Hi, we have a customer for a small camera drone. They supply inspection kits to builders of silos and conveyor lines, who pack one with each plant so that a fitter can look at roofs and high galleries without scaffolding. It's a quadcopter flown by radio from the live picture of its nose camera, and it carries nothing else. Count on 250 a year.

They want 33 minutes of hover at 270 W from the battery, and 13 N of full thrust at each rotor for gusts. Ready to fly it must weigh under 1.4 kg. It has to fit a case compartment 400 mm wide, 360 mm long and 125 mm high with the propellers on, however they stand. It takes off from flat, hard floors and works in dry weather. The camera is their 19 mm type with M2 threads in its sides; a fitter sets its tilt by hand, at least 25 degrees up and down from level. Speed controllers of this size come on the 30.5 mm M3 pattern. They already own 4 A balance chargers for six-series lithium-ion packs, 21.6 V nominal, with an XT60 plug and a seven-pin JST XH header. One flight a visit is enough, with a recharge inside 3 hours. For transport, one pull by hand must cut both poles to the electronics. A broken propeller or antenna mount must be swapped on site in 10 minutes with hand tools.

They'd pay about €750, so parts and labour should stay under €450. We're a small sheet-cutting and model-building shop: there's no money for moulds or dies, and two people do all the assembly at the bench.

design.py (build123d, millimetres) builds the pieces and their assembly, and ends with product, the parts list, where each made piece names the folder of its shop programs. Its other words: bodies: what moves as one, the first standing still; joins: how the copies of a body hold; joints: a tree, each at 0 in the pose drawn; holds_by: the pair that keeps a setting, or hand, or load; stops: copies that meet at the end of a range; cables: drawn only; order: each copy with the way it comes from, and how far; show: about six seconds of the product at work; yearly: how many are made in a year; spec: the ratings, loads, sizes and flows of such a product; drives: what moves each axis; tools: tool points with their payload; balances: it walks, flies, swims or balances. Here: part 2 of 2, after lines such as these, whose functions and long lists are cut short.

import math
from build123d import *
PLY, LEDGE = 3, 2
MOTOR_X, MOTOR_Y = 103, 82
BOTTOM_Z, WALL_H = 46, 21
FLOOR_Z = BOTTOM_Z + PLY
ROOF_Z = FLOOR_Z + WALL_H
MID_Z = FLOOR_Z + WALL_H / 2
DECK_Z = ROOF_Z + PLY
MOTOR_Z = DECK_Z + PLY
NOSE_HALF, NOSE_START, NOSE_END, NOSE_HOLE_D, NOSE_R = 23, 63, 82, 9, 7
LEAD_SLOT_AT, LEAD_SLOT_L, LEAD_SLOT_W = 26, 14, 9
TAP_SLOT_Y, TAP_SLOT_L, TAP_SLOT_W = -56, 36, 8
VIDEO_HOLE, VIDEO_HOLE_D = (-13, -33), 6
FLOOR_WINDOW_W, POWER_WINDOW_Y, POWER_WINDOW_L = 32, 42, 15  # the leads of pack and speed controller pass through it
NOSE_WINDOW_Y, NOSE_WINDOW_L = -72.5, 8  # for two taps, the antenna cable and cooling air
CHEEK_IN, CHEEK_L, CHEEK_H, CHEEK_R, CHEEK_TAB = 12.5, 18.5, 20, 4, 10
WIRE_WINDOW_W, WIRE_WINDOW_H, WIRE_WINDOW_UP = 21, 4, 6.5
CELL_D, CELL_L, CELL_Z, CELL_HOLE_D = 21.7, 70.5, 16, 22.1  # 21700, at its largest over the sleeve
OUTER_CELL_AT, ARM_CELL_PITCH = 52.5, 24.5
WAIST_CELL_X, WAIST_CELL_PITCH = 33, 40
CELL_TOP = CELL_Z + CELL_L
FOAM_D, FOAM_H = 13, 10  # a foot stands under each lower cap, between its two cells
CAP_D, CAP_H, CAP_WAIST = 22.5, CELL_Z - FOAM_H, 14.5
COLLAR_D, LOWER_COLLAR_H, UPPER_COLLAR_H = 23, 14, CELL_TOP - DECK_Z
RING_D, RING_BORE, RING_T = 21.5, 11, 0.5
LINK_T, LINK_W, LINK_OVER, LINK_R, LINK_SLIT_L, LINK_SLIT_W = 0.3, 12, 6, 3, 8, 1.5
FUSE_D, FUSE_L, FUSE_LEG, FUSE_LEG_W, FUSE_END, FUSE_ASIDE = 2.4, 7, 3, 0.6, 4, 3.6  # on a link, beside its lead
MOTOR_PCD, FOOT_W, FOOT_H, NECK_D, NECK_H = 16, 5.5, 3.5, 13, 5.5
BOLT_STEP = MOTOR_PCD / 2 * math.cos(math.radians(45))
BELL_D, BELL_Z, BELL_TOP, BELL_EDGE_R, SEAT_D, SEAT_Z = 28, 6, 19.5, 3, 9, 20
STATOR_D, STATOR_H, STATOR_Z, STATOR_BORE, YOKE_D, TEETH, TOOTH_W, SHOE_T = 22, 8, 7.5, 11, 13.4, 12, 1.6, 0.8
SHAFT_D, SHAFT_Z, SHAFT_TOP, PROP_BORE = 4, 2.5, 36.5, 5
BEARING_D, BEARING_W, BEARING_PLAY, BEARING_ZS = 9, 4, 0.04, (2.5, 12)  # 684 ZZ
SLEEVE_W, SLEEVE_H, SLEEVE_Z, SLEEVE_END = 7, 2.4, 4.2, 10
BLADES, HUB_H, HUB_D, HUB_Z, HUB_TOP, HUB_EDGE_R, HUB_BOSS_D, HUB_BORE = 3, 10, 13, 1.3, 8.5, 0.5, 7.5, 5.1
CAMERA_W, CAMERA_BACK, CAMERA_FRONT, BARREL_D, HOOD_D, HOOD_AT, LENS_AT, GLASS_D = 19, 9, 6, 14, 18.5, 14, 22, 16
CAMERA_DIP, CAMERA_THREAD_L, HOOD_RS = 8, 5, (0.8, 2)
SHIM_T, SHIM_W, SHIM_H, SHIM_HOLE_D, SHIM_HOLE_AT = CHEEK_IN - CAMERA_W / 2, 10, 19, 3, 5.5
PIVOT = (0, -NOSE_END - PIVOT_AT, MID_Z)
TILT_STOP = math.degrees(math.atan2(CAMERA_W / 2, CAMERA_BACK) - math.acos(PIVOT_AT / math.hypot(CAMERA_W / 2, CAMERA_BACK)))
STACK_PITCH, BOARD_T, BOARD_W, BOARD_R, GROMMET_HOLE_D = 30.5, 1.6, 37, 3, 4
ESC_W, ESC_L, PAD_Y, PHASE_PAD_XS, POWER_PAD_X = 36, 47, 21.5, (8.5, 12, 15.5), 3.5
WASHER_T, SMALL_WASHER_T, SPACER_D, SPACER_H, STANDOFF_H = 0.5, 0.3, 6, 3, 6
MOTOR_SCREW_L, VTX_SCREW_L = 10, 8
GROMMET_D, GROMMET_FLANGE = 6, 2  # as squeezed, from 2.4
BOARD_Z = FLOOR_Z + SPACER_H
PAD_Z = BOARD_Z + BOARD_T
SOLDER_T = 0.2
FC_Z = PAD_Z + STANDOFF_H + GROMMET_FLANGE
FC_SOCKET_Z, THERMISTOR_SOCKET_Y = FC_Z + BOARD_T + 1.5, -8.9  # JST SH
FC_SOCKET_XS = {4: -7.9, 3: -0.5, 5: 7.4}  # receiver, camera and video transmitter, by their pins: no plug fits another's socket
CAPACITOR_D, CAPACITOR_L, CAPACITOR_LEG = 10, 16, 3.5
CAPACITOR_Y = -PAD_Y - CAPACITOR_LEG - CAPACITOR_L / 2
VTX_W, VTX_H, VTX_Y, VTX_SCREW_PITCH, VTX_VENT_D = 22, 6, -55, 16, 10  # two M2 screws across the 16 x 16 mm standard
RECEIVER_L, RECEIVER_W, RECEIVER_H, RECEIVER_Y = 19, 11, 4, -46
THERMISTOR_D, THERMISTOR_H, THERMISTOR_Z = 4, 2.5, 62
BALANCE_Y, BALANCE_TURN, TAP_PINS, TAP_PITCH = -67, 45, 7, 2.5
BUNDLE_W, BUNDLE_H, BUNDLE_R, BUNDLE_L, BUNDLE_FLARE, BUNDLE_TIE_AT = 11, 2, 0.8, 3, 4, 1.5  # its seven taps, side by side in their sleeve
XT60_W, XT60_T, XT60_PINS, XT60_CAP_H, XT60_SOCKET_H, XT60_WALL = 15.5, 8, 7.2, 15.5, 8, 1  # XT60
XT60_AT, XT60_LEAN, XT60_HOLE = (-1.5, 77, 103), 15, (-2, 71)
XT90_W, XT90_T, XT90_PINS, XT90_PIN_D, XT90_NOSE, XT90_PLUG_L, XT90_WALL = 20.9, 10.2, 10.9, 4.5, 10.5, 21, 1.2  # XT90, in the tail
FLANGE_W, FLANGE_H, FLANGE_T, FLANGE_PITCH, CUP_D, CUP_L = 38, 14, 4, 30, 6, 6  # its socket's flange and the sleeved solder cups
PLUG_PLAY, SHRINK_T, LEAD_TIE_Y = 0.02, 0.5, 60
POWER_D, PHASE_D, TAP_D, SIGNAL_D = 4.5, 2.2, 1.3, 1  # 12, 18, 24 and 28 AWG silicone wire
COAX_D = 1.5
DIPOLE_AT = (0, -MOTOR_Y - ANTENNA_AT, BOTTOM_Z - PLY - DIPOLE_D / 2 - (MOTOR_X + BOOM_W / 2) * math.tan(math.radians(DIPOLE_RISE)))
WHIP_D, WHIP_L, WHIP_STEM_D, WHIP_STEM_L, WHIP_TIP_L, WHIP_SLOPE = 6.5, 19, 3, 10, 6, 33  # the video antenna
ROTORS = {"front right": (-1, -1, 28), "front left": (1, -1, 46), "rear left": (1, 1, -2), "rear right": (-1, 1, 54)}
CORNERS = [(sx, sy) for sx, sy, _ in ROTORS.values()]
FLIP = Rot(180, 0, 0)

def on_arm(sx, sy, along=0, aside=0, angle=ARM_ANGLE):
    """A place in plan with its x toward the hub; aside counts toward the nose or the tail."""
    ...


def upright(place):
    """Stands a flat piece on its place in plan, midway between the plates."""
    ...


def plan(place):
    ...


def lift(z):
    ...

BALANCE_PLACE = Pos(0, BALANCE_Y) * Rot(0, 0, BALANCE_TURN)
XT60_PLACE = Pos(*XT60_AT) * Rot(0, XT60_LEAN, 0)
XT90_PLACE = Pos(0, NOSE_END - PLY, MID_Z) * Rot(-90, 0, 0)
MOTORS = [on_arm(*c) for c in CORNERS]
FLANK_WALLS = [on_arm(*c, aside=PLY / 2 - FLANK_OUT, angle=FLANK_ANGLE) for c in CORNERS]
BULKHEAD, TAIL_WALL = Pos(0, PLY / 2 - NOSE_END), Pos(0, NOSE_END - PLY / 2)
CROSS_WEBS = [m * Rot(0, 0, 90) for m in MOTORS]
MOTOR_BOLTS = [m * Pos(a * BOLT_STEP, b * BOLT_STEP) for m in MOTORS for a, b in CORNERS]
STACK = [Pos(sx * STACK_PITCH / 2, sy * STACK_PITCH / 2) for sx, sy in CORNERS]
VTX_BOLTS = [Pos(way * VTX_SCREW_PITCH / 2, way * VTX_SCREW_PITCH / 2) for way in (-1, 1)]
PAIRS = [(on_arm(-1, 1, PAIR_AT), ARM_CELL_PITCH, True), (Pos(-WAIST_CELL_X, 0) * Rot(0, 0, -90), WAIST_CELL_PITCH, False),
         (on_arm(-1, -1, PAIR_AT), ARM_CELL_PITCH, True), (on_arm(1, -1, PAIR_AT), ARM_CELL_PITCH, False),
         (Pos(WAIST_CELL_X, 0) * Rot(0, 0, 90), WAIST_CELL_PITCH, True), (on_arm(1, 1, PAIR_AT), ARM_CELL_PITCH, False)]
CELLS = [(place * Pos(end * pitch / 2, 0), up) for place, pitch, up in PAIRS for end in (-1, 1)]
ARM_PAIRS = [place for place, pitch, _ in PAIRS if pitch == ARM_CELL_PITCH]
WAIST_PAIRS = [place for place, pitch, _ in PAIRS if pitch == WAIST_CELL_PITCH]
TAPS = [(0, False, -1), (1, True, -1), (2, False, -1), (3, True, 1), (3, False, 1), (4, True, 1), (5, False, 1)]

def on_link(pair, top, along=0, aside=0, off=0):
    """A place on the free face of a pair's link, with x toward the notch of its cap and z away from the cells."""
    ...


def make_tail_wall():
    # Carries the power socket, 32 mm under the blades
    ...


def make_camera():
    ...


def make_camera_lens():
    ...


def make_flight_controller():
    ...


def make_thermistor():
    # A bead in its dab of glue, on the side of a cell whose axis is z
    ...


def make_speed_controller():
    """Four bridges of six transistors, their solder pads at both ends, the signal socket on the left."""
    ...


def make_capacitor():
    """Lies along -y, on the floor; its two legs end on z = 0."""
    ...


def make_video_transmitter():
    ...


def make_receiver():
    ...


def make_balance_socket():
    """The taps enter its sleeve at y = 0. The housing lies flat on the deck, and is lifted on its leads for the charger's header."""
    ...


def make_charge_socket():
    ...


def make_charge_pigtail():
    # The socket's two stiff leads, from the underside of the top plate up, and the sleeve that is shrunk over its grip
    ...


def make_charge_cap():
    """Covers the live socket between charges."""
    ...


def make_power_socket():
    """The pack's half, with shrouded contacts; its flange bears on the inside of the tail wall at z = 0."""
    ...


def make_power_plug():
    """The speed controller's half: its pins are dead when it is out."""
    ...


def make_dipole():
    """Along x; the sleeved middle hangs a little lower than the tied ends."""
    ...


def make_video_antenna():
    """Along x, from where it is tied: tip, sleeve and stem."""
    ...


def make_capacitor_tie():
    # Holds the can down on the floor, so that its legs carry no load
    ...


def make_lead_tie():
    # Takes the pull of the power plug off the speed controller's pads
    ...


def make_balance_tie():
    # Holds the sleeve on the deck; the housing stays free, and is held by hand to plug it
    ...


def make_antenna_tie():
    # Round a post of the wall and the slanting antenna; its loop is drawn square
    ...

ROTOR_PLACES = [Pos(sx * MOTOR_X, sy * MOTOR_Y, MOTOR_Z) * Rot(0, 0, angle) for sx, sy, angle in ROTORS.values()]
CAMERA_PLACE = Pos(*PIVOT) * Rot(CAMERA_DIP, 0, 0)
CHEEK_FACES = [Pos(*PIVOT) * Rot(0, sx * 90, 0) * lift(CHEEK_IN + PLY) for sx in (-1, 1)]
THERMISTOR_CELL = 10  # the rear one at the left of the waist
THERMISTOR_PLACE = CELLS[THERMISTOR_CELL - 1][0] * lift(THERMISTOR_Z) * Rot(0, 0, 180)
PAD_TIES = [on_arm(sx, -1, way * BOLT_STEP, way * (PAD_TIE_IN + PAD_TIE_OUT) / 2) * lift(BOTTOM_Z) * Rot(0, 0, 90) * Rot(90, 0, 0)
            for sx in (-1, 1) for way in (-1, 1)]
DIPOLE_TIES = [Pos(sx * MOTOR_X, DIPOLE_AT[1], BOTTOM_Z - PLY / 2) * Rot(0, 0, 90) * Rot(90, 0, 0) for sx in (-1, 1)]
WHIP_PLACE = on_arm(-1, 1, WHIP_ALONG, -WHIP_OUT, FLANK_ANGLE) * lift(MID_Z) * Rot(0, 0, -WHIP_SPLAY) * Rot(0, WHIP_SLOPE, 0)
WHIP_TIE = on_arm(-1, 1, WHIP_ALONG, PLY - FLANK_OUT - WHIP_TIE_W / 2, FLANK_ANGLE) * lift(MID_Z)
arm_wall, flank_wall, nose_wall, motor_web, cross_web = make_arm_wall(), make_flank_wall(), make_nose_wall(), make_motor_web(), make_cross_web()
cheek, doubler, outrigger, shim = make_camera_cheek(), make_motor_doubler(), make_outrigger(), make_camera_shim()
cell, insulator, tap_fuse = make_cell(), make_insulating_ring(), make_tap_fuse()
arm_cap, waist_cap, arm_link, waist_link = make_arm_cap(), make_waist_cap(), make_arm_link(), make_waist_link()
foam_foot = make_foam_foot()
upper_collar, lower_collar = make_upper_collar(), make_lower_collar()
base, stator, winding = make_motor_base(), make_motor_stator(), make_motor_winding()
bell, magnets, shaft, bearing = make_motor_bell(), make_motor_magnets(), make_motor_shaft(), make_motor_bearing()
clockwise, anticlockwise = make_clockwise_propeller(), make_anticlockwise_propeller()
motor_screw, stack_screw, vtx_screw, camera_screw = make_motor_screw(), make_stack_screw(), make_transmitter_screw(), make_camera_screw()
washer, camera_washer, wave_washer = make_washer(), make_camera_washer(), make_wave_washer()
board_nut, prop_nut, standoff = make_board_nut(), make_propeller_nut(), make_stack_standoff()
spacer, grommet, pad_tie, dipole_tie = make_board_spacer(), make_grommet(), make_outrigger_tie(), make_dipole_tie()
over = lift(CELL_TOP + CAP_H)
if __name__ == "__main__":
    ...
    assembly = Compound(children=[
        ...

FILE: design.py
        upright(TAIL_WALL) * make_tail_wall(),  # Tail wall-1
        *[upright(p) * motor_web for p in MOTORS],  # Motor web
        *[upright(p) * cross_web for p in CROSS_WEBS],  # Cross web
        *[upright(Pos(sx * (CHEEK_IN + PLY / 2), -NOSE_END) * Rot(0, 0, -90)) * cheek for sx in (-1, 1)],  # Camera cheek
        *[p * lift(DECK_Z) * doubler for p in MOTORS],  # Motor doubler
        Pos(-MOTOR_X, -MOTOR_Y, BOTTOM_Z - PLY) * outrigger,  # Outrigger-1
        Pos(MOTOR_X, -MOTOR_Y, BOTTOM_Z) * Rot(0, 180, 0) * outrigger,  # Outrigger-2
        *[p * lift(MOTOR_Z) * base for p in MOTORS],  # Motor base
        *[p * lift(MOTOR_Z) * stator for p in MOTORS],  # Motor stator
        *[p * lift(MOTOR_Z) * winding for p in MOTORS],  # Motor winding
        *[p * lift(MOTOR_Z + z) * bearing for p in MOTORS for z in BEARING_ZS],  # Motor bearing
        *[p * bell for p in ROTOR_PLACES],  # Motor bell
        *[p * magnets for p in ROTOR_PLACES],  # Motor magnets
        *[p * shaft for p in ROTOR_PLACES],  # Motor shaft
        *[p * lift(ROOF_Z) * FLIP * motor_screw for p in MOTOR_BOLTS],  # Motor screw
        *[p * lift(SEAT_Z) * clockwise for p in ROTOR_PLACES[::2]],  # Clockwise propeller
        *[p * lift(SEAT_Z) * anticlockwise for p in ROTOR_PLACES[1::2]],  # Anticlockwise propeller
        *[p * lift(SEAT_Z + HUB_H) * prop_nut for p in ROTOR_PLACES],  # Propeller nut
        *[p * (lift(CELL_Z) if up else lift(CELL_TOP) * FLIP) * cell for p, up in CELLS],  # Cell
        *[p * lift(CELL_TOP - RING_T if up else CELL_Z) * insulator for p, up in CELLS],  # Insulating ring
        *[p * lift(DECK_Z) * upper_collar for p, up in CELLS if up],  # Upper plus collar
        *[p * lift(DECK_Z) * upper_collar for p, up in CELLS if not up],  # Upper minus collar
        *[p * lift(BOTTOM_Z - LOWER_COLLAR_H) * lower_collar for p, up in CELLS if not up],  # Lower plus collar
        *[p * lift(BOTTOM_Z - LOWER_COLLAR_H) * lower_collar for p, up in CELLS if up],  # Lower minus collar
        *[p * lift(z) * arm_link for z in (CELL_Z - LINK_T, CELL_TOP) for p in ARM_PAIRS],  # Arm link
        *[p * lift(z) * waist_link for z in (CELL_Z - LINK_T, CELL_TOP) for p in WAIST_PAIRS],  # Waist link
        *[on_link(pair, top, FUSE_END, side * FUSE_ASIDE) * tap_fuse for pair, top, side in TAPS],  # Tap fuse
        *[p * end * arm_cap for end in (lift(FOAM_H), over * FLIP) for p in ARM_PAIRS],  # Arm cap
        *[p * end * waist_cap for end in (lift(FOAM_H), over * Rot(0, 180, 0)) for p in WAIST_PAIRS],  # Waist cap
        *[p * foam_foot for p in ARM_PAIRS + WAIST_PAIRS],  # Foam foot
        *[p * lift(BOTTOM_Z - WASHER_T) * washer for p in STACK],  # Board washer
        *[p * lift(BOTTOM_Z - WASHER_T) * FLIP * stack_screw for p in STACK],  # Stack screw
        *[p * lift(FLOOR_Z) * spacer for p in STACK],  # Board spacer
        *[p * lift(FC_Z + BOARD_T + GROMMET_FLANGE) * board_nut for p in STACK],  # Board nut
        THERMISTOR_PLACE * make_thermistor(),  # Thermistor-1
        lift(BOARD_Z) * make_speed_controller(),  # Speed controller-1
        Pos(0, -PAD_Y, PAD_Z + SOLDER_T) * make_capacitor(),  # Capacitor-1
        *[p * lift(PAD_Z) * standoff for p in STACK],  # Stack standoff
        *[p * lift(FC_Z) * grommet for p in STACK],  # Grommet
        lift(FC_Z) * make_flight_controller(),  # Flight controller-1
        Pos(0, VTX_Y, FLOOR_Z) * make_video_transmitter(),  # Video transmitter-1
        *[Pos(0, VTX_Y, BOTTOM_Z) * p * FLIP * vtx_screw for p in VTX_BOLTS],  # Transmitter screw
        Pos(0, RECEIVER_Y, DECK_Z) * make_receiver(),  # Receiver-1
        BALANCE_PLACE * lift(DECK_Z) * make_balance_socket(),  # Balance socket-1
        Pos(*XT60_HOLE, ROOF_Z) * make_charge_pigtail(),  # Charge pigtail-1
        XT60_PLACE * make_charge_socket(),  # Charge socket-1
        XT60_PLACE * make_charge_cap(),  # Charge cap-1
        XT90_PLACE * make_power_socket(),  # Power socket-1
        *[XT90_PLACE * Pos(side * FLANGE_PITCH / 2, 0, PLY) * motor_screw for side in (-1, 1)],  # Socket screw
        XT90_PLACE * lift(PLY) * make_power_plug(),  # Power plug-1
        CAMERA_PLACE * make_camera(),  # Camera-1
        CAMERA_PLACE * make_camera_lens(),  # Camera lens-1
        *[upright(Pos(sx * (CHEEK_IN - SHIM_T / 2), PIVOT[1]) * Rot(0, 0, 90)) * shim for sx in (-1, 1)],  # Camera shim
        *[p * camera_washer for p in CHEEK_FACES],  # Camera washer
        *[p * lift(SMALL_WASHER_T) * wave_washer for p in CHEEK_FACES],  # Wave washer
        *[p * lift(SMALL_WASHER_T + WASHER_T) * camera_screw for p in CHEEK_FACES],  # Camera screw
        Pos(*DIPOLE_AT) * make_dipole(),  # Dipole-1
        WHIP_PLACE * make_video_antenna(),  # Video antenna-1
        *[p * pad_tie for p in PAD_TIES],  # Outrigger tie
        *[p * dipole_tie for p in DIPOLE_TIES],  # Dipole tie
        WHIP_TIE * make_antenna_tie(),  # Antenna tie-1
        Pos(0, CAPACITOR_Y, FLOOR_Z + (CAPACITOR_D - PLY) / 2) * Rot(90, 0, 0) * make_capacitor_tie(),  # Capacitor tie-1
        Pos(0, LEAD_TIE_Y, BOTTOM_Z + (PLY - POWER_D) / 2) * Rot(-90, 0, 0) * make_lead_tie(),  # Lead tie-1
        BALANCE_PLACE * Pos(0, -BUNDLE_TIE_AT, ROOF_Z + (PLY + BUNDLE_H) / 2) * Rot(90, 0, 0) * make_balance_tie(),  # Balance tie-1
    ])


def made(name, material, finish):
    return {"folder": name.lower().replace(" ", "_"), "material": material, "finish": finish}


def bought(name, material, finish, grams=None, **more):
    return {"bought": name, "material": material, "finish": finish, **({"grams": grams} if grams else {}), **more}


def captive_screw(d, pitch, length, grams):
    return bought(f"machine screw with captive washer (ISO 10644), M{d}", "steel", "zinc steel", grams,
                  threads=[{"male": True, "d": d, "pitch": pitch, "from": [0, 0, -length], "to": [0, 0, 0]}])


MOTOR = "brushless outrunner motor 2208 1300 KV 25 V 520 W 0.12 ohm"
CAMERA = "FPV camera 19 mm 5 V 0.6 W"
PIGTAIL = "XT60 socket 60 A on 12 AWG leads"
WOOD = ["Bottom plate", "Top plate", "Arm wall", "Flank wall", "Nose wall", "Bulkhead", "Tail wall", "Motor web", "Cross web", "Camera cheek",
        "Motor doubler", "Outrigger"]
PIECES = {
    **{name: made(name, "plywood", "oak") for name in WOOD},
    **{name: made(name, "PETG", "translucent white plastic") for name in ("Arm cap", "Waist cap")},  # natural filament, which prints milky
    **{name: made(name, "steel DC01", "nickel") for name in ("Arm link", "Waist link")},  # cut from battery sheet that is sold nickel-plated
    "Camera shim": made("Camera shim", "ABS", "black plastic"),
    "Flight controller": made("Flight controller", "FR4", "green"),
    "Motor base": bought(MOTOR, "aluminium", "black paint", 3.5, threads=[
        {"male": False, "d": 3, "pitch": 0.5, "from": [a * BOLT_STEP, b * BOLT_STEP, 0], "to": [a * BOLT_STEP, b * BOLT_STEP, FOOT_H]} for a, b in CORNERS]),
    "Motor stator": bought(MOTOR, "steel", "#3c7a46 paint", 8.6),
    "Motor winding": bought(MOTOR, "copper", "copper", 6.5),
    "Motor bearing": bought(MOTOR, "steel", "steel", 1),
    "Motor bell": bought(MOTOR, "aluminium", "black paint", 3.7),
    "Motor magnets": bought(MOTOR, "steel", "nickel", 9.5),
    "Motor shaft": bought(MOTOR, "steel", "steel", 2, threads=[
        {"male": True, "d": PROP_BORE, "pitch": 0.8, "from": [0, 0, SHAFT_TOP], "to": [0, 0, SEAT_Z + HUB_H / 2]}]),
    **{name: captive_screw(3, 0.5, MOTOR_SCREW_L - WASHER_T, 0.7) for name in ("Motor screw", "Socket screw")},
    "Transmitter screw": captive_screw(2, 0.4, VTX_SCREW_L - SMALL_WASHER_T, 0.3),
    **{f"{hand} propeller": bought(f"three-blade propeller 6 x 4 inch, 5 mm bore, {hand.lower()}", "PA6-GF30", "black plastic")
       for hand in ("Clockwise", "Anticlockwise")},
    "Propeller nut": {"bought": "ISO7040 M5", "finish": "blackened steel"},
    "Cell": bought("lithium-ion cell 21700 3.6 V 4.2 Ah 45 A", "steel", "#85878c plastic", 67),
    "Insulating ring": bought(f"self-adhesive fish-paper insulating ring {RING_D} x {RING_BORE} x {RING_T}", "card", "card"),
    **{f"{where} {pole} collar": bought(f"{kind}, {colour}", "PVC", finish, 0.8)
       for where, kind in (("Upper", "PVC adhesive tape, five turns"), ("Lower", "soft PVC sleeving, cut to length"))
       for pole, colour, finish in (("plus", "red", "#a81c22 plastic"), ("minus", "black", "black plastic"))},
    "Tap fuse": bought("axial fuse 3 A 125 V, 2.4 x 7", "PA6", "#3c7a46 plastic", 0.15),
    "Foam foot": bought(f"self-adhesive silicone sponge, {FOAM_H} mm thick, punched to {FOAM_D} mm", "silicone", "black plastic", 0.35),
    "Board washer": {"bought": "ISO7089 M3"},
    "Stack screw": {"bought": "ISO7380 M3x25"},
    "Board nut": {"bought": "ISO10511 M3"},
    "Board spacer": bought("nylon spacer 3.2 x 6 x 3", "PA6", "black plastic", 0.1),
    "Stack standoff": bought("nylon hexagon standoff M3 x 6, tapped through", "PA6", "black plastic", 0.15, threads=[
        {"male": False, "d": 3, "pitch": 0.5, "from": [0, 0, 0], "to": [0, 0, STANDOFF_H]}]),
    "Thermistor": bought("NTC bead thermistor 10 kohm on leads", "PA6", "black plastic", 0.1),
    "Grommet": bought("silicone damping grommet M3", "silicone", "#3060b0 plastic", 0.1),
    "Speed controller": bought("four-channel speed controller (ESC) 25 V 4 x 45 A with current sensor", "FR4", "#1c2a24 plastic", 14),
    "Capacitor": bought("low-ESR capacitor 470 uF 35 V", "aluminium", "#20242c plastic", 2),
    "Video transmitter": bought("video transmitter 5.8 GHz 5 V 1.5 W with heat sink", "aluminium", "dark grey paint", 6, threads=[
        {"male": False, "d": 2, "pitch": 0.4, "from": [*plan(p), 0], "to": [*plan(p), VTX_H]} for p in VTX_BOLTS]),
    "Receiver": bought("radio control receiver 5 V 0.3 W in shrink sleeve", "FR4", "#d9bdb4 plastic", 1.5),
    "Balance socket": bought("JST XHP-7 housing with shrouded female contacts, on sleeved leads", "PA6", "white plastic", 1),
    "Charge socket": bought(PIGTAIL, "PA6", "#e8a428 plastic", 3.5),
    "Charge pigtail": bought(PIGTAIL, "copper", "black plastic", 3),
    "Charge cap": bought("XT60 insulating cap", "PA6", "#e8a428 plastic", 1.5),
    "Power socket": bought("XT90 female panel socket 90 A", "PA6", "#e8a428 plastic", 10, threads=[  # brass inserts
        {"male": False, "d": 3, "pitch": 0.5, "from": [side * FLANGE_PITCH / 2, 0, 0], "to": [side * FLANGE_PITCH / 2, 0, -FLANGE_T]} for side in (-1, 1)]),
    "Power plug": bought("XT90 male plug 90 A (main switch)", "PA6", "#e8a428 plastic", 7),
    "Camera": bought(CAMERA, "ABS", "black plastic", 7, threads=[  # brass inserts
        {"male": False, "d": 2, "pitch": 0.4, "from": [sx * CAMERA_W / 2, 0, 0], "to": [sx * (CAMERA_W / 2 - CAMERA_THREAD_L), 0, 0]} for sx in (-1, 1)]),
    "Camera lens": bought(CAMERA, "glass", "#565a66 plastic", 1),
    "Camera washer": {"bought": "ISO7089 M2"},
    "Wave washer": {"bought": "DIN137 M2", "finish": "zinc steel"},
    "Camera screw": {"bought": "ISO7045 M2x10"},
    "Dipole": bought("sleeved T dipole antenna", "PVC", "#26272b plastic", 6),
    "Video antenna": bought("sleeved whip antenna 5.8 GHz", "PVC", "black plastic", 2),
    **{name: bought("nylon cable tie 2.5 mm", "PA6", "white plastic", 0.15)
       for name in ("Outrigger tie", "Dipole tie", "Antenna tie", "Capacitor tie", "Lead tie", "Balance tie")},
}


def copies(name, numbers):
    return [f"{name}-{n}" for n in (range(1, numbers + 1) if isinstance(numbers, int) else numbers)]


# ---- What holds what

WALLS = [*copies("Arm wall", 4), *copies("Flank wall", 4), *copies("Nose wall", 4), "Bulkhead-1", "Tail wall-1",
         *copies("Motor web", 4), *copies("Cross web", 4)]
PROPELLERS = ["Clockwise propeller-1", "Anticlockwise propeller-1", "Clockwise propeller-2", "Anticlockwise propeller-2"]
UPRIGHT_CELLS = [f"Cell-{n}" for n, (_, up) in enumerate(CELLS, 1) if up]
INVERTED_CELLS = [f"Cell-{n}" for n, (_, up) in enumerate(CELLS, 1) if not up]
COLLARS = [(f"{name} collar-{n}", cell) for name, cells in (("Upper plus", UPRIGHT_CELLS), ("Lower minus", UPRIGHT_CELLS),
           ("Upper minus", INVERTED_CELLS), ("Lower plus", INVERTED_CELLS)) for n, cell in enumerate(cells, 1)]
JOINS = [
    *[[piece, plate, "glue"] for piece in WALLS for plate in ("Bottom plate-1", "Top plate-1")],
    *[[cheek, "Bulkhead-1", "glue"] for cheek in copies("Camera cheek", 2)],
    *[[doubler, "Top plate-1", "glue"] for doubler in copies("Motor doubler", 4)],
    *[[collar, cell, "glue"] for collar, cell in COLLARS],
    *[[cell, plate, "glue"] for cell in copies("Cell", len(CELLS)) for plate in ("Bottom plate-1", "Top plate-1")],  # polyamide hot-melt glue
    *[[f"Insulating ring-{n}", f"Cell-{n}", "glue"] for n in range(1, len(CELLS) + 1)],
    *[[f"Foam foot-{n}", above, "glue"] for n, above in enumerate([*copies("Arm cap", 4), *copies("Waist cap", 2)], 1)],
    *[[f"Motor screw-{n}", f"Motor base-{(n + 3) // 4}", "glue"] for n in range(1, len(MOTOR_BOLTS) + 1)],  # medium thread locker
    *[[screw, "Camera-1", "glue"] for screw in copies("Camera screw", 2)],  # thread locker: they turn with the camera, on their wave washers
    *[[screw, "Video transmitter-1", "glue"] for screw in copies("Transmitter screw", 2)],  # thread locker
    *[[screw, "Power socket-1", "glue"] for screw in copies("Socket screw", 2)],  # thread locker
    ["Capacitor-1", "Speed controller-1", "solder"], ["Thermistor-1", f"Cell-{THERMISTOR_CELL}", "glue"],
    ["Receiver-1", "Top plate-1", "glue"],  # foam tape
    ["Charge pigtail-1", "Top plate-1", "glue"],  # neutral-cure silicone; the socket is held by its grip while the charger is plugged on
    # The plug is held by its sprung contacts and the cap by its fit; both are pulled off by hand
    ["Power plug-1", "Power socket-1", "press"], ["Charge cap-1", "Charge socket-1", "press"],
    *[[f"Outrigger tie-{n}", piece, "tie"] for n in range(1, 5) for piece in ("Bottom plate-1", f"Outrigger-{(n + 1) // 2}")],
    *[[f"Dipole tie-{n}", piece, "tie"] for n in (1, 2) for piece in ("Dipole-1", f"Outrigger-{n}")],
    *[["Antenna tie-1", piece, "tie"] for piece in ("Video antenna-1", "Flank wall-4")],
    *[["Capacitor tie-1", piece, "tie"] for piece in ("Capacitor-1", "Bottom plate-1")],
    *[["Balance tie-1", piece, "tie"] for piece in ("Balance socket-1", "Top plate-1")],
    ["Lead tie-1", "Bottom plate-1", "tie"],
]
for kind, pairs in (("Arm", ARM_PAIRS), ("Waist", WAIST_PAIRS)):
    for k, (place, _, up) in enumerate(PAIRS):
        for top in (0, 1) if place in pairs else ():
            number = top * len(pairs) + pairs.index(place) + 1
            JOINS += [[f"Tap fuse-{n}", f"{kind} link-{number}", "solder"] for n, tapped in enumerate(TAPS, 1) if tapped[:2] == (k, top)]
            for n in (2 * k + 1, 2 * k + 2):
                JOINS.append([f"{kind} link-{number}", f"Cell-{n}", "weld"])  # four spot welds from one side
                # Two-part polyurethane potting, which sets cold, fills each cap, covers link and fuse and grips the leads; it isn't drawn
                JOINS.append([f"{kind} cap-{number}", f"Insulating ring-{n}" if top == up else f"Cell-{n}", "glue"])


# ---- Order of assembly

def put(pieces, way=(0, 0, 1), travel=30):
    return {"put": pieces, "from": list(way), "travel": travel}


def way_of(place, x, y, z=0):
    return list((place * Pos(x, y, z)).position - place.position)


DOWN = (0, 0, -1)
ORDER = [
    {"put": ["Bottom plate-1"]},
    # The walls are glued into the floor first, and set upright under a slotted gauge; only then the top plate goes on, in a flat jig
    put(copies("Motor web", 4)), put(copies("Cross web", 4)),
    put(copies("Nose wall", 4)), put(copies("Arm wall", 4)), put(copies("Flank wall", 4)), put(["Bulkhead-1", "Tail wall-1"]),
    put(copies("Camera cheek", 2), (0, -1, 0)), put(["Top plate-1"]), put(copies("Motor doubler", 4)),
    # The glued frame is dipped in varnish as one, and cures before anything is fitted
    *[put([*[f"Motor {part}-{n}" for part in ("base", "stator", "winding", "bell", "magnets", "shaft")],
           *copies("Motor bearing", (2 * n - 1, 2 * n))]) for n in range(1, 5)],
    put(copies("Motor screw", len(MOTOR_BOLTS)), DOWN, 40),
    # The socket comes with the pack's two leads soldered on, the speed controller with the plug's two
    {"put": ["Power socket-1"], "path": [[0, -NOSE_END, 0], [0, 0, 30]]}, put(copies("Socket screw", 2), (0, 1, 0)),
    put(["Charge socket-1", "Charge pigtail-1"]), put(["Charge cap-1"], way_of(XT60_PLACE, 0, 0, 1)),
    {"put": ["Video transmitter-1"], "path": [[0, 0, 1], [0, -VTX_Y, 0], [0, 0, 30]]}, put(copies("Transmitter screw", 2), DOWN),
    put(copies("Board spacer", 4)), put(copies("Board washer", 4), DOWN), put(copies("Stack screw", 4), DOWN), put(["Speed controller-1"]),
    {"put": ["Capacitor-1"], "path": [[0, 0, 8], [0, 30, 0], [0, 0, 30]]}, {"put": ["Capacitor tie-1", "Lead tie-1"], "in_place": "tied"},
    put(copies("Stack standoff", 4)),  # after the motor leads are soldered, in the open hatch
    {"group": "controller", "steps": [{"put": ["Flight controller-1"]}, put(copies("Grommet", 4), travel=10)]},
    put(["@controller"]), put(copies("Board nut", 4)),
    put(copies("Camera shim", 2), (0, -1, 0)), put(["Camera-1", "Camera lens-1"], (0, -1, 0)),
    *[put([f"{part}-{n}"], (sx, 0, 0), 12) for n, sx in ((1, -1), (2, 1)) for part in ("Camera washer", "Wave washer", "Camera screw")],
    put(["Receiver-1"]),
    *[step for collar, cell in COLLARS if collar.startswith("Upper") for step in (
        {"group": f"taped {cell}", "steps": [{"put": [cell]}, {"put": [collar], "in_place": "wound"}]}, put([f"@taped {cell}"], travel=60))],
    put([collar for collar, _ in COLLARS if collar.startswith("Lower")], DOWN),
    put([cell.replace("Cell", "Insulating ring") for cell in UPRIGHT_CELLS]),
    put([cell.replace("Cell", "Insulating ring") for cell in INVERTED_CELLS], DOWN),
    put([*copies("Arm link", 4), *copies("Waist link", 2)], DOWN), put([*copies("Arm link", range(5, 9)), *copies("Waist link", (3, 4))]),
    *[put([f"Tap fuse-{n}"], (0, 0, 1) if top else DOWN) for n, (_, top, _) in enumerate(TAPS, 1)],
    put([*copies("Arm cap", 4), *copies("Waist cap", 2)], DOWN), put([*copies("Arm cap", range(5, 9)), *copies("Waist cap", (3, 4))]),
    put(copies("Foam foot", 6), DOWN),
    put(["Balance socket-1"]), {"put": ["Balance tie-1"], "in_place": "tied"},
    {"put": ["Thermistor-1"], "path": [way_of(THERMISTOR_PLACE, 5, 0), [40, 0, 0]]},
    put(copies("Outrigger", 2), DOWN), {"put": copies("Outrigger tie", 4), "in_place": "tied"},
    put(["Dipole-1"], DOWN), {"put": copies("Dipole tie", 2), "in_place": "tied"},
    put(["Video antenna-1"], way_of(FLANK_WALLS[3], 0, -1)), {"put": ["Antenna tie-1"], "in_place": "tied"},
    put(PROPELLERS), put(copies("Propeller nut", 4)),
    put(["Power plug-1"], (0, 1, 0), 15),
]


# ---- Wiring

BLACK, RED, ORANGE, YELLOW = "black rubber", "#c8302c plastic", "#e07030 plastic", "#d9c23a plastic"
BLUE, GREEN, WHITE = "#3a44a8 plastic", "#1f7a5a plastic", "white plastic"
UP, FORE, AFT = (0, 0, 1), (0, -1, 0), (0, 1, 0)


def wire(d, finish, *stations, starts_on="frame"):
    """stations: (point, heading) along its way."""
    return {"d": d, "finish": finish, "through": [["frame" if k else starts_on, [round(v, 2) for v in point], [round(v, 3) for v in Vector(heading).normalized()]]
                                                  for k, (point, heading) in enumerate(stations)]}


def back(stations):
    return [(point, -Vector(heading)) for point, heading in reversed(stations)]


def cap_reach(pair):
    pitch = PAIRS[pair][1]
    return (CAP_D + pitch * (pitch == ARM_CELL_PITCH)) / 2


def from_link(pair, top):
    """From the solder joint in the middle of a pair's link, along the floor of its cap and out through the notch."""
    joint = on_link(pair, top, off=POWER_D / 4)
    return [(joint.position, way_of(joint, 1, 0, 0.15)), (on_link(pair, top, cap_reach(pair), 0, POWER_D / 2).position, way_of(joint, 1, 0))]


def series_lead(arm_pair, waist_pair, top):
    start = from_link(arm_pair, top)
    x, y, z = start[-1][0]
    sx, sy = math.copysign(1, x), math.copysign(1, y)
    return wire(POWER_D, BLACK, *start, ((6 * sx, 17 * sy, z), (0, -sy, 0)), *back(from_link(waist_pair, top)))


def phase_lead(sx, sy, k):
    """k: -1, 0 or 1 across the three leads; they dive through the top plate and pass between the cells."""
    step, arm = k * (PHASE_D + 0.2), on_arm(sx, sy)
    return wire(PHASE_D, BLACK,
                (on_arm(sx, sy, SLEEVE_END, step).position + (0, 0, MOTOR_Z + SLEEVE_Z), way_of(arm, 1, 0, -0.4)),
                (on_arm(sx, sy, LEAD_SLOT_AT, step).position + (0, 0, ROOF_Z + PLY / 2), way_of(arm, 1, 0, -0.75)),
                ((sx * (63 - step * 0.7), sy * (46 + step * 0.7), 63), (-sx * 0.65, -sy * 0.75, -0.1)),
                ((sx * WAIST_CELL_X, sy * (36 + step), 59), (-sx, 0, -0.15)),
                ((sx * PHASE_PAD_XS[1 - k], sy * PAD_Y, PAD_Z + SOLDER_T + PHASE_D / 2), (0, -sy, -0.05)))


def into_sleeve(n):
    """Where tap n enters the sleeve of the balance socket."""
    place = BALANCE_PLACE * Pos((n - TAP_PINS // 2) * (TAP_D + 0.1), 0, DECK_Z + BUNDLE_H / 2)
    return place.position, way_of(place, 0, -1)


def tap(n, finish, *stations):
    """Balance tap n, from its fuse out through the cap's notch and on to the sleeve of the balance socket."""
    pair, top, side = TAPS[n]
    start = [on_link(pair, top, along, side * FUSE_ASIDE, FUSE_D / 2) for along in (FUSE_END, cap_reach(pair))]
    return wire(TAP_D, finish, *[(p.position, way_of(p, 1, 0)) for p in start], *stations, into_sleeve(n))


def from_tail(sx):
    """Up through the floor's window and the tail hatch, and forward on the deck beside the main hatch."""
    return [((sx * 13.5, POWER_WINDOW_Y, 24), UP), ((sx * 13.5, POWER_WINDOW_Y, ROOF_Z - 2), UP), ((sx * 18, 32, DECK_Z + 2), (sx * 0.4, -1, -0.2)),
            ((sx * TAP_LANE_X, 20, DECK_Z + TAP_D / 2), FORE), ((sx * TAP_LANE_X, -22, DECK_Z + TAP_D / 2), FORE)]


def from_waist(sx):
    """Down from the upper waist cap to the same lane."""
    return [((sx * 16.5, -9, 86), (0, -1, -0.6)), ((sx * TAP_LANE_X, -22, DECK_Z + 3), (0, -1, -0.2))]


def past_receiver(n):
    """Along the right end of the receiver, and over the slot."""
    x = n * (TAP_D + 0.1) - RECEIVER_L / 2 - 2.5
    return [((x, RECEIVER_Y, DECK_Z + TAP_D), (0.05, -1, 0)), ((x + 1.5, TAP_SLOT_Y - 2, DECK_Z + TAP_D), (0.25, -1, 0))]


def pack_lead(pair, sx, finish):
    """From an end of the pack up through the floor's window to its cup of the power socket."""
    return wire(POWER_D, finish, *from_link(pair, False), ((sx * 7.5, POWER_WINDOW_Y, 28), UP), ((sx * 7.5, POWER_WINDOW_Y, MID_Z - BEND_R), UP),
                ((sx * 6, POWER_WINDOW_Y + BEND_R, MID_Z), (-sx * 0.06, 1, 0)),
                ((XT90_PLACE * Pos(sx * XT90_PINS / 2, 0, -FLANGE_T - CUP_L)).position, AFT))


def plug_lead(sx, finish):
    """From the speed controller down through the same window, through its tie, and in a slack loop to the back of the plug."""
    end = (XT90_PLACE * Pos(sx * XT90_PINS / 2, 0, PLY + XT90_PLUG_L + CUP_L)).position
    under = BOTTOM_Z - POWER_D / 2
    return wire(POWER_D, finish, ((sx * POWER_PAD_X, PAD_Y, POWER_Z), AFT), ((sx * 2.6, 38, 50), (0, 1, -1.1)), ((sx * POWER_D / 2, 52, under - 0.5), AFT),
                ((sx * POWER_D / 2, LEAD_TIE_Y, under), AFT), (end - (0, 0, 2 * BEND_R), AFT), (end + (0, BEND_R, -BEND_R), UP), (end, FORE))


def charge_lead(sx, finish):
    """From the foot of the charge pigtail down onto the same cup."""
    x = XT60_HOLE[0] + sx * XT60_PINS / 2
    slant = max(abs(sx * XT90_PINS / 2 - x) - CUP_D / 3, 0)
    return wire(POWER_D, finish, ((x, XT60_HOLE[1], ROOF_Z), DOWN), ((x + sx * slant, XT60_HOLE[1], MID_Z + CUP_D / 3), (sx * slant / 4, 0, -1)))


def to_socket(pin, pins):
    """A pin of one of the three sockets along the flight controller's front edge."""
    return (FC_SOCKET_XS[pins] + pin - (pins - 1) / 2, -BOARD_W / 2, FC_SOCKET_Z), AFT


POWER_Z, BEND_R = PAD_Z + SOLDER_T + POWER_D / 2, 15
NOSE_RISE_X, TAP_LANE_X = 13, 20.5
# Pack rail: six pairs in series, 21.6 V (25.2 V full), 8.4 Ah; 12.5 A in hover, 90 A at full thrust; cells 2 x 45 A, XT90 90 A, 12 AWG leads.
#   The pack ends in the socket in the tail, and the speed controller's plug goes straight into it: nothing can cut the power in flight.
#   Pulling that plug, under the rotors, is the hard stop. It breaks both poles, and leaves every board dead for soldering.
# Motors: three 18 AWG leads each, to one channel of the speed controller; up to 22.4 A of its 45 A. No brakes or encoders.
# Flight controller: pack voltage, ground, current signal, telemetry and four throttle signals by the eight-wire harness; the cell's thermistor
#   by a two-wire lead. It warns, in the video and by its buzzer, at 3.3 V a pair, at 80% of the charge used and at 60 C on the cell.
#   It holds the motors to 21,000 rpm, and stops them on disarming. When the radio link is lost, it lets the aircraft sink level under power
#   and stops them once it stands. Its firmware is the usual open one, and no part of this design.
# 5 V rail: the flight controller's converter, 1 A; it feeds camera (0.12 A), video transmitter (0.3 A) and the 4.5 V rail.
# 4.5 V rail: from that or from USB, each through a diode; it feeds receiver (0.06 A), buzzer (0.1 A) and the 3.3 V regulator.
# 3.3 V rail: 0.15 A, for processor, gyroscope and display chip. Antennas: coaxial cable to receiver and video transmitter.
# Charging, with the plug out and the cells between 0 and 45 C: a separate balance charger, 4 A, on the XT60 and the balance socket.
#   Seven 24 AWG taps end in that socket's shrouded contacts; each begins with a 3 A fuse on its link.
CABLES = [
    series_lead(0, 1, True), series_lead(2, 1, False), series_lead(3, 4, False), series_lead(5, 4, True),
    wire(POWER_D, BLACK, *from_link(2, True), ((0, -42.5, 87.5), (1, 0, 0)), *back(from_link(3, True))),
    pack_lead(0, -1, BLACK), pack_lead(5, 1, RED),
    *[lead(sx, finish) for lead in (plug_lead, charge_lead) for sx, finish in ((-1, BLACK), (1, RED))],

    *[phase_lead(sx, sy, k) for sx, sy in CORNERS for k in (-1, 0, 1)],
    tap(0, BLACK, *from_tail(-1), *past_receiver(0)),
    tap(1, ORANGE, *from_waist(-1), *past_receiver(1)),
    tap(2, YELLOW, ((-14, -47, 22), UP), ((-17, -62, 41), (0, -1, 0.1)), ((-NOSE_RISE_X, NOSE_WINDOW_Y, FLOOR_Z - 1), UP),
        ((-14.5, -64, 59), (0, 0.8, 0.6)), ((-15, TAP_SLOT_Y, ROOF_Z + 1), UP), ((-4.5, TAP_SLOT_Y, 84.5), (1, 0, 0)),
        ((6, -55.5, 78.5), (0, -0.1, -1)), ((-0.5, -60, 74), (-0.65, -0.75, 0))),
    tap(3, BLUE, ((16, -53, 84.5), (-0.1, -0.5, -0.85)), ((14.5, -59, 77.5), (-0.6, -0.25, -0.75)), ((2, -58.5, 75.3), (-0.8, -0.6, 0))),
    tap(4, GREEN, ((13, -53, 20), (0, -0.7, 0.7)), ((NOSE_RISE_X, NOSE_WINDOW_Y, FLOOR_Z - 1), UP),
        ((10, -61, 59.5), (-0.5, 0.7, 0.55)), ((1.5, -53.5, ROOF_Z - 1), (-0.5, 0, 1)),
        ((-1, -59.5, DECK_Z + 2.5), (-0.1, -1, 0))),
    tap(5, WHITE, *from_waist(1), ((12, RECEIVER_Y - 3, DECK_Z + 2.2), (-0.2, -1, 0)), ((3, -56.5, DECK_Z + TAP_D), (-0.7, -0.7, 0))),
    tap(6, RED, *from_tail(1), ((13.5, RECEIVER_Y - 3, DECK_Z + TAP_D / 2), (-0.2, -1, 0)), ((4, -57, DECK_Z + TAP_D / 2), (-0.7, -0.7, 0))),
    *[wire(SIGNAL_D, WHITE, ((THERMISTOR_PLACE * Pos(CELL_D / 2 + THERMISTOR_H, pin, 0)).position, way_of(THERMISTOR_PLACE, 1, 0)),
           ((BOARD_W / 2, THERMISTOR_SOCKET_Y - pin, FC_SOCKET_Z), (-1, 0, 0))) for pin in (-0.5, 0.5)],
    *[wire(SIGNAL_D, colour, ((ESC_W / 2, pin - 3.5, PAD_Z + 1.5), (1, 0, 0)), ((BOARD_W / 2 + 4.3, pin - 3.5, (PAD_Z + 1.5 + FC_SOCKET_Z) / 2), UP),
           ((BOARD_W / 2, pin - 3.5, FC_SOCKET_Z), (-1, 0, 0))) for pin, colour in enumerate((GREEN, *[WHITE] * 4, YELLOW, BLACK, RED))],
    *[wire(SIGNAL_D, colour, ((pin - 5.5, RECEIVER_Y - RECEIVER_W / 2, DECK_Z + 2), FORE), ((pin - 5.5, TAP_SLOT_Y, ROOF_Z), DOWN),
           ((pin - 6, TAP_SLOT_Y + 6, 64.5), AFT), to_socket(pin, 4)) for pin, colour in enumerate((RED, BLACK, WHITE, YELLOW))],
    *[wire(SIGNAL_D, colour, ((CAMERA_PLACE * Pos(2, 5 + pin, CAMERA_W / 2)).position, (-0.7, 0, 0.7)), ((-5, -90 + pin, 72.8 - pin * 0.3), (-1, 0.1, 0)),
           ((-11.2, -87 + pin * 0.7, 68 + pin * 0.6), (-0.1, 0.75, -0.65)), ((-8.5, -NOSE_END + PLY / 2, MID_Z + WIRE_WINDOW_UP + pin - 1), (0.4, 1, -0.1)),
           ((pin - 7.5, -68, 63), (0.2, 1, -0.1)), to_socket(pin, 3), starts_on="camera") for pin, colour in enumerate((RED, BLACK, WHITE))],
    *[wire(SIGNAL_D, colour, ((pin + 6, VTX_Y + VTX_W / 2, FLOOR_Z + 2), AFT), ((pin + 7.2, -32, 57), (0, 1, 0.9)), to_socket(pin, 5))
      for pin, colour in enumerate((RED, BLACK, YELLOW, BLACK, WHITE))],
    wire(COAX_D, BLACK, ((-8, RECEIVER_Y - RECEIVER_W / 2, DECK_Z + 2), FORE), ((-8, TAP_SLOT_Y - 1, ROOF_Z), (0, -0.1, -1)), ((-4, -65, 59), (0.4, -0.7, -0.6)),
         ((0, NOSE_WINDOW_Y, FLOOR_Z - 1), (0, -0.3, -1)), ((0, -82, 42.5), FORE), ((-1, -100, 41.5), (-0.2, -1, 0)), ((-14, DIPOLE_AT[1] + 1.5, DIPOLE_AT[2]), (-0.1, -1, 0))),
    wire(COAX_D, BLACK, ((-8, VTX_Y + VTX_W / 2, FLOOR_Z + 4), AFT), ((*VIDEO_HOLE, FLOOR_Z - 1.5), (0, 0.45, -0.9)), ((-15, -12, 31), (-0.3, 0.9, -0.2)),
         ((-WAIST_CELL_X, 0, 27), (-1, 0.1, 0)), ((WHIP_PLACE * Pos(WHIP_TIP_L + WHIP_L + WHIP_STEM_L, 0, 0)).position, way_of(WHIP_PLACE, -1, 0))),
]

product = {
    "name": "Plywood camera quadcopter",
    "yearly": 250,
    "pieces": PIECES,
    "bodies": {"frame": ["Bottom plate-1"],
               **{f"{name} rotor": [f"Motor bell-{n}", f"Motor magnets-{n}", f"Motor shaft-{n}", PROPELLERS[n - 1], f"Propeller nut-{n}"] for n, name in enumerate(ROTORS, 1)},
               "camera": ["Camera-1", "Camera lens-1", *copies("Camera screw", 2)]},
    "joins": JOINS,
    "joints": [*[{"name": name, "type": "hinge", "on": "frame", "moves": f"{name} rotor", "at": [sx * MOTOR_X, sy * MOTOR_Y, MOTOR_Z + STATOR_Z], "axis": [0, 0, 1]}
                 for name, (sx, sy, _) in ROTORS.items()],
               {"name": "tilt", "type": "hinge", "on": "frame", "moves": "camera", "at": list(PIVOT), "axis": [-1, 0, 0],
                "range": [round(CAMERA_DIP - TILT_STOP, 1), round(CAMERA_DIP + TILT_STOP, 1)], "holds_by": ["Camera shim-1", "Camera-1"]}],
    "stops": [{"joint": "tilt", "at": round(CAMERA_DIP + way * TILT_STOP, 1), "between": ["Camera-1", "Bulkhead-1"]} for way in (-1, 1)],
    # 7.35 mN m an ampere, after 0.6 A of no-load current: 14 A steady, 24 A peak; 21,000 rpm under the propeller's 0.16 N m takes 22.4 A and 18.9 V
    "drives": [{"joint": name, "by": [f"Motor stator-{n}", f"Motor magnets-{n}"], "rated": 0.1, "peak": 0.17, "speed": 126000} for n, name in enumerate(ROTORS, 1)],
    "tools": [{"on": "Camera-1", "at": list((CAMERA_PLACE * Pos(0, -LENS_AT, 0)).position), "payload_kg": 0}],  # it carries nothing but its camera
    "balances": True,  # it flies
    "cables": CABLES,
    "order": ORDER,
    "show": [{"move": {"tilt": CAMERA_DIP + 25}, "seconds": 1},
             {"move": {name: -sx * sy * 360 for name, (sx, sy, _) in ROTORS.items()}, "seconds": 1.5},
             {"move": {name: -sx * sy * 2880 for name, (sx, sy, _) in ROTORS.items()}, "seconds": 3, "steady": True},
             {"move": {"tilt": 0}, "seconds": 0.5}],
    "spec": {"grams": 1360, "volts": 21.6, "watts": 270, "run_hours": 0.55,
             "loads": [{"on": base, "newtons": 13, "way": list(UP)} for base in copies("Motor base", 4)]},  # full thrust of each rotor
}
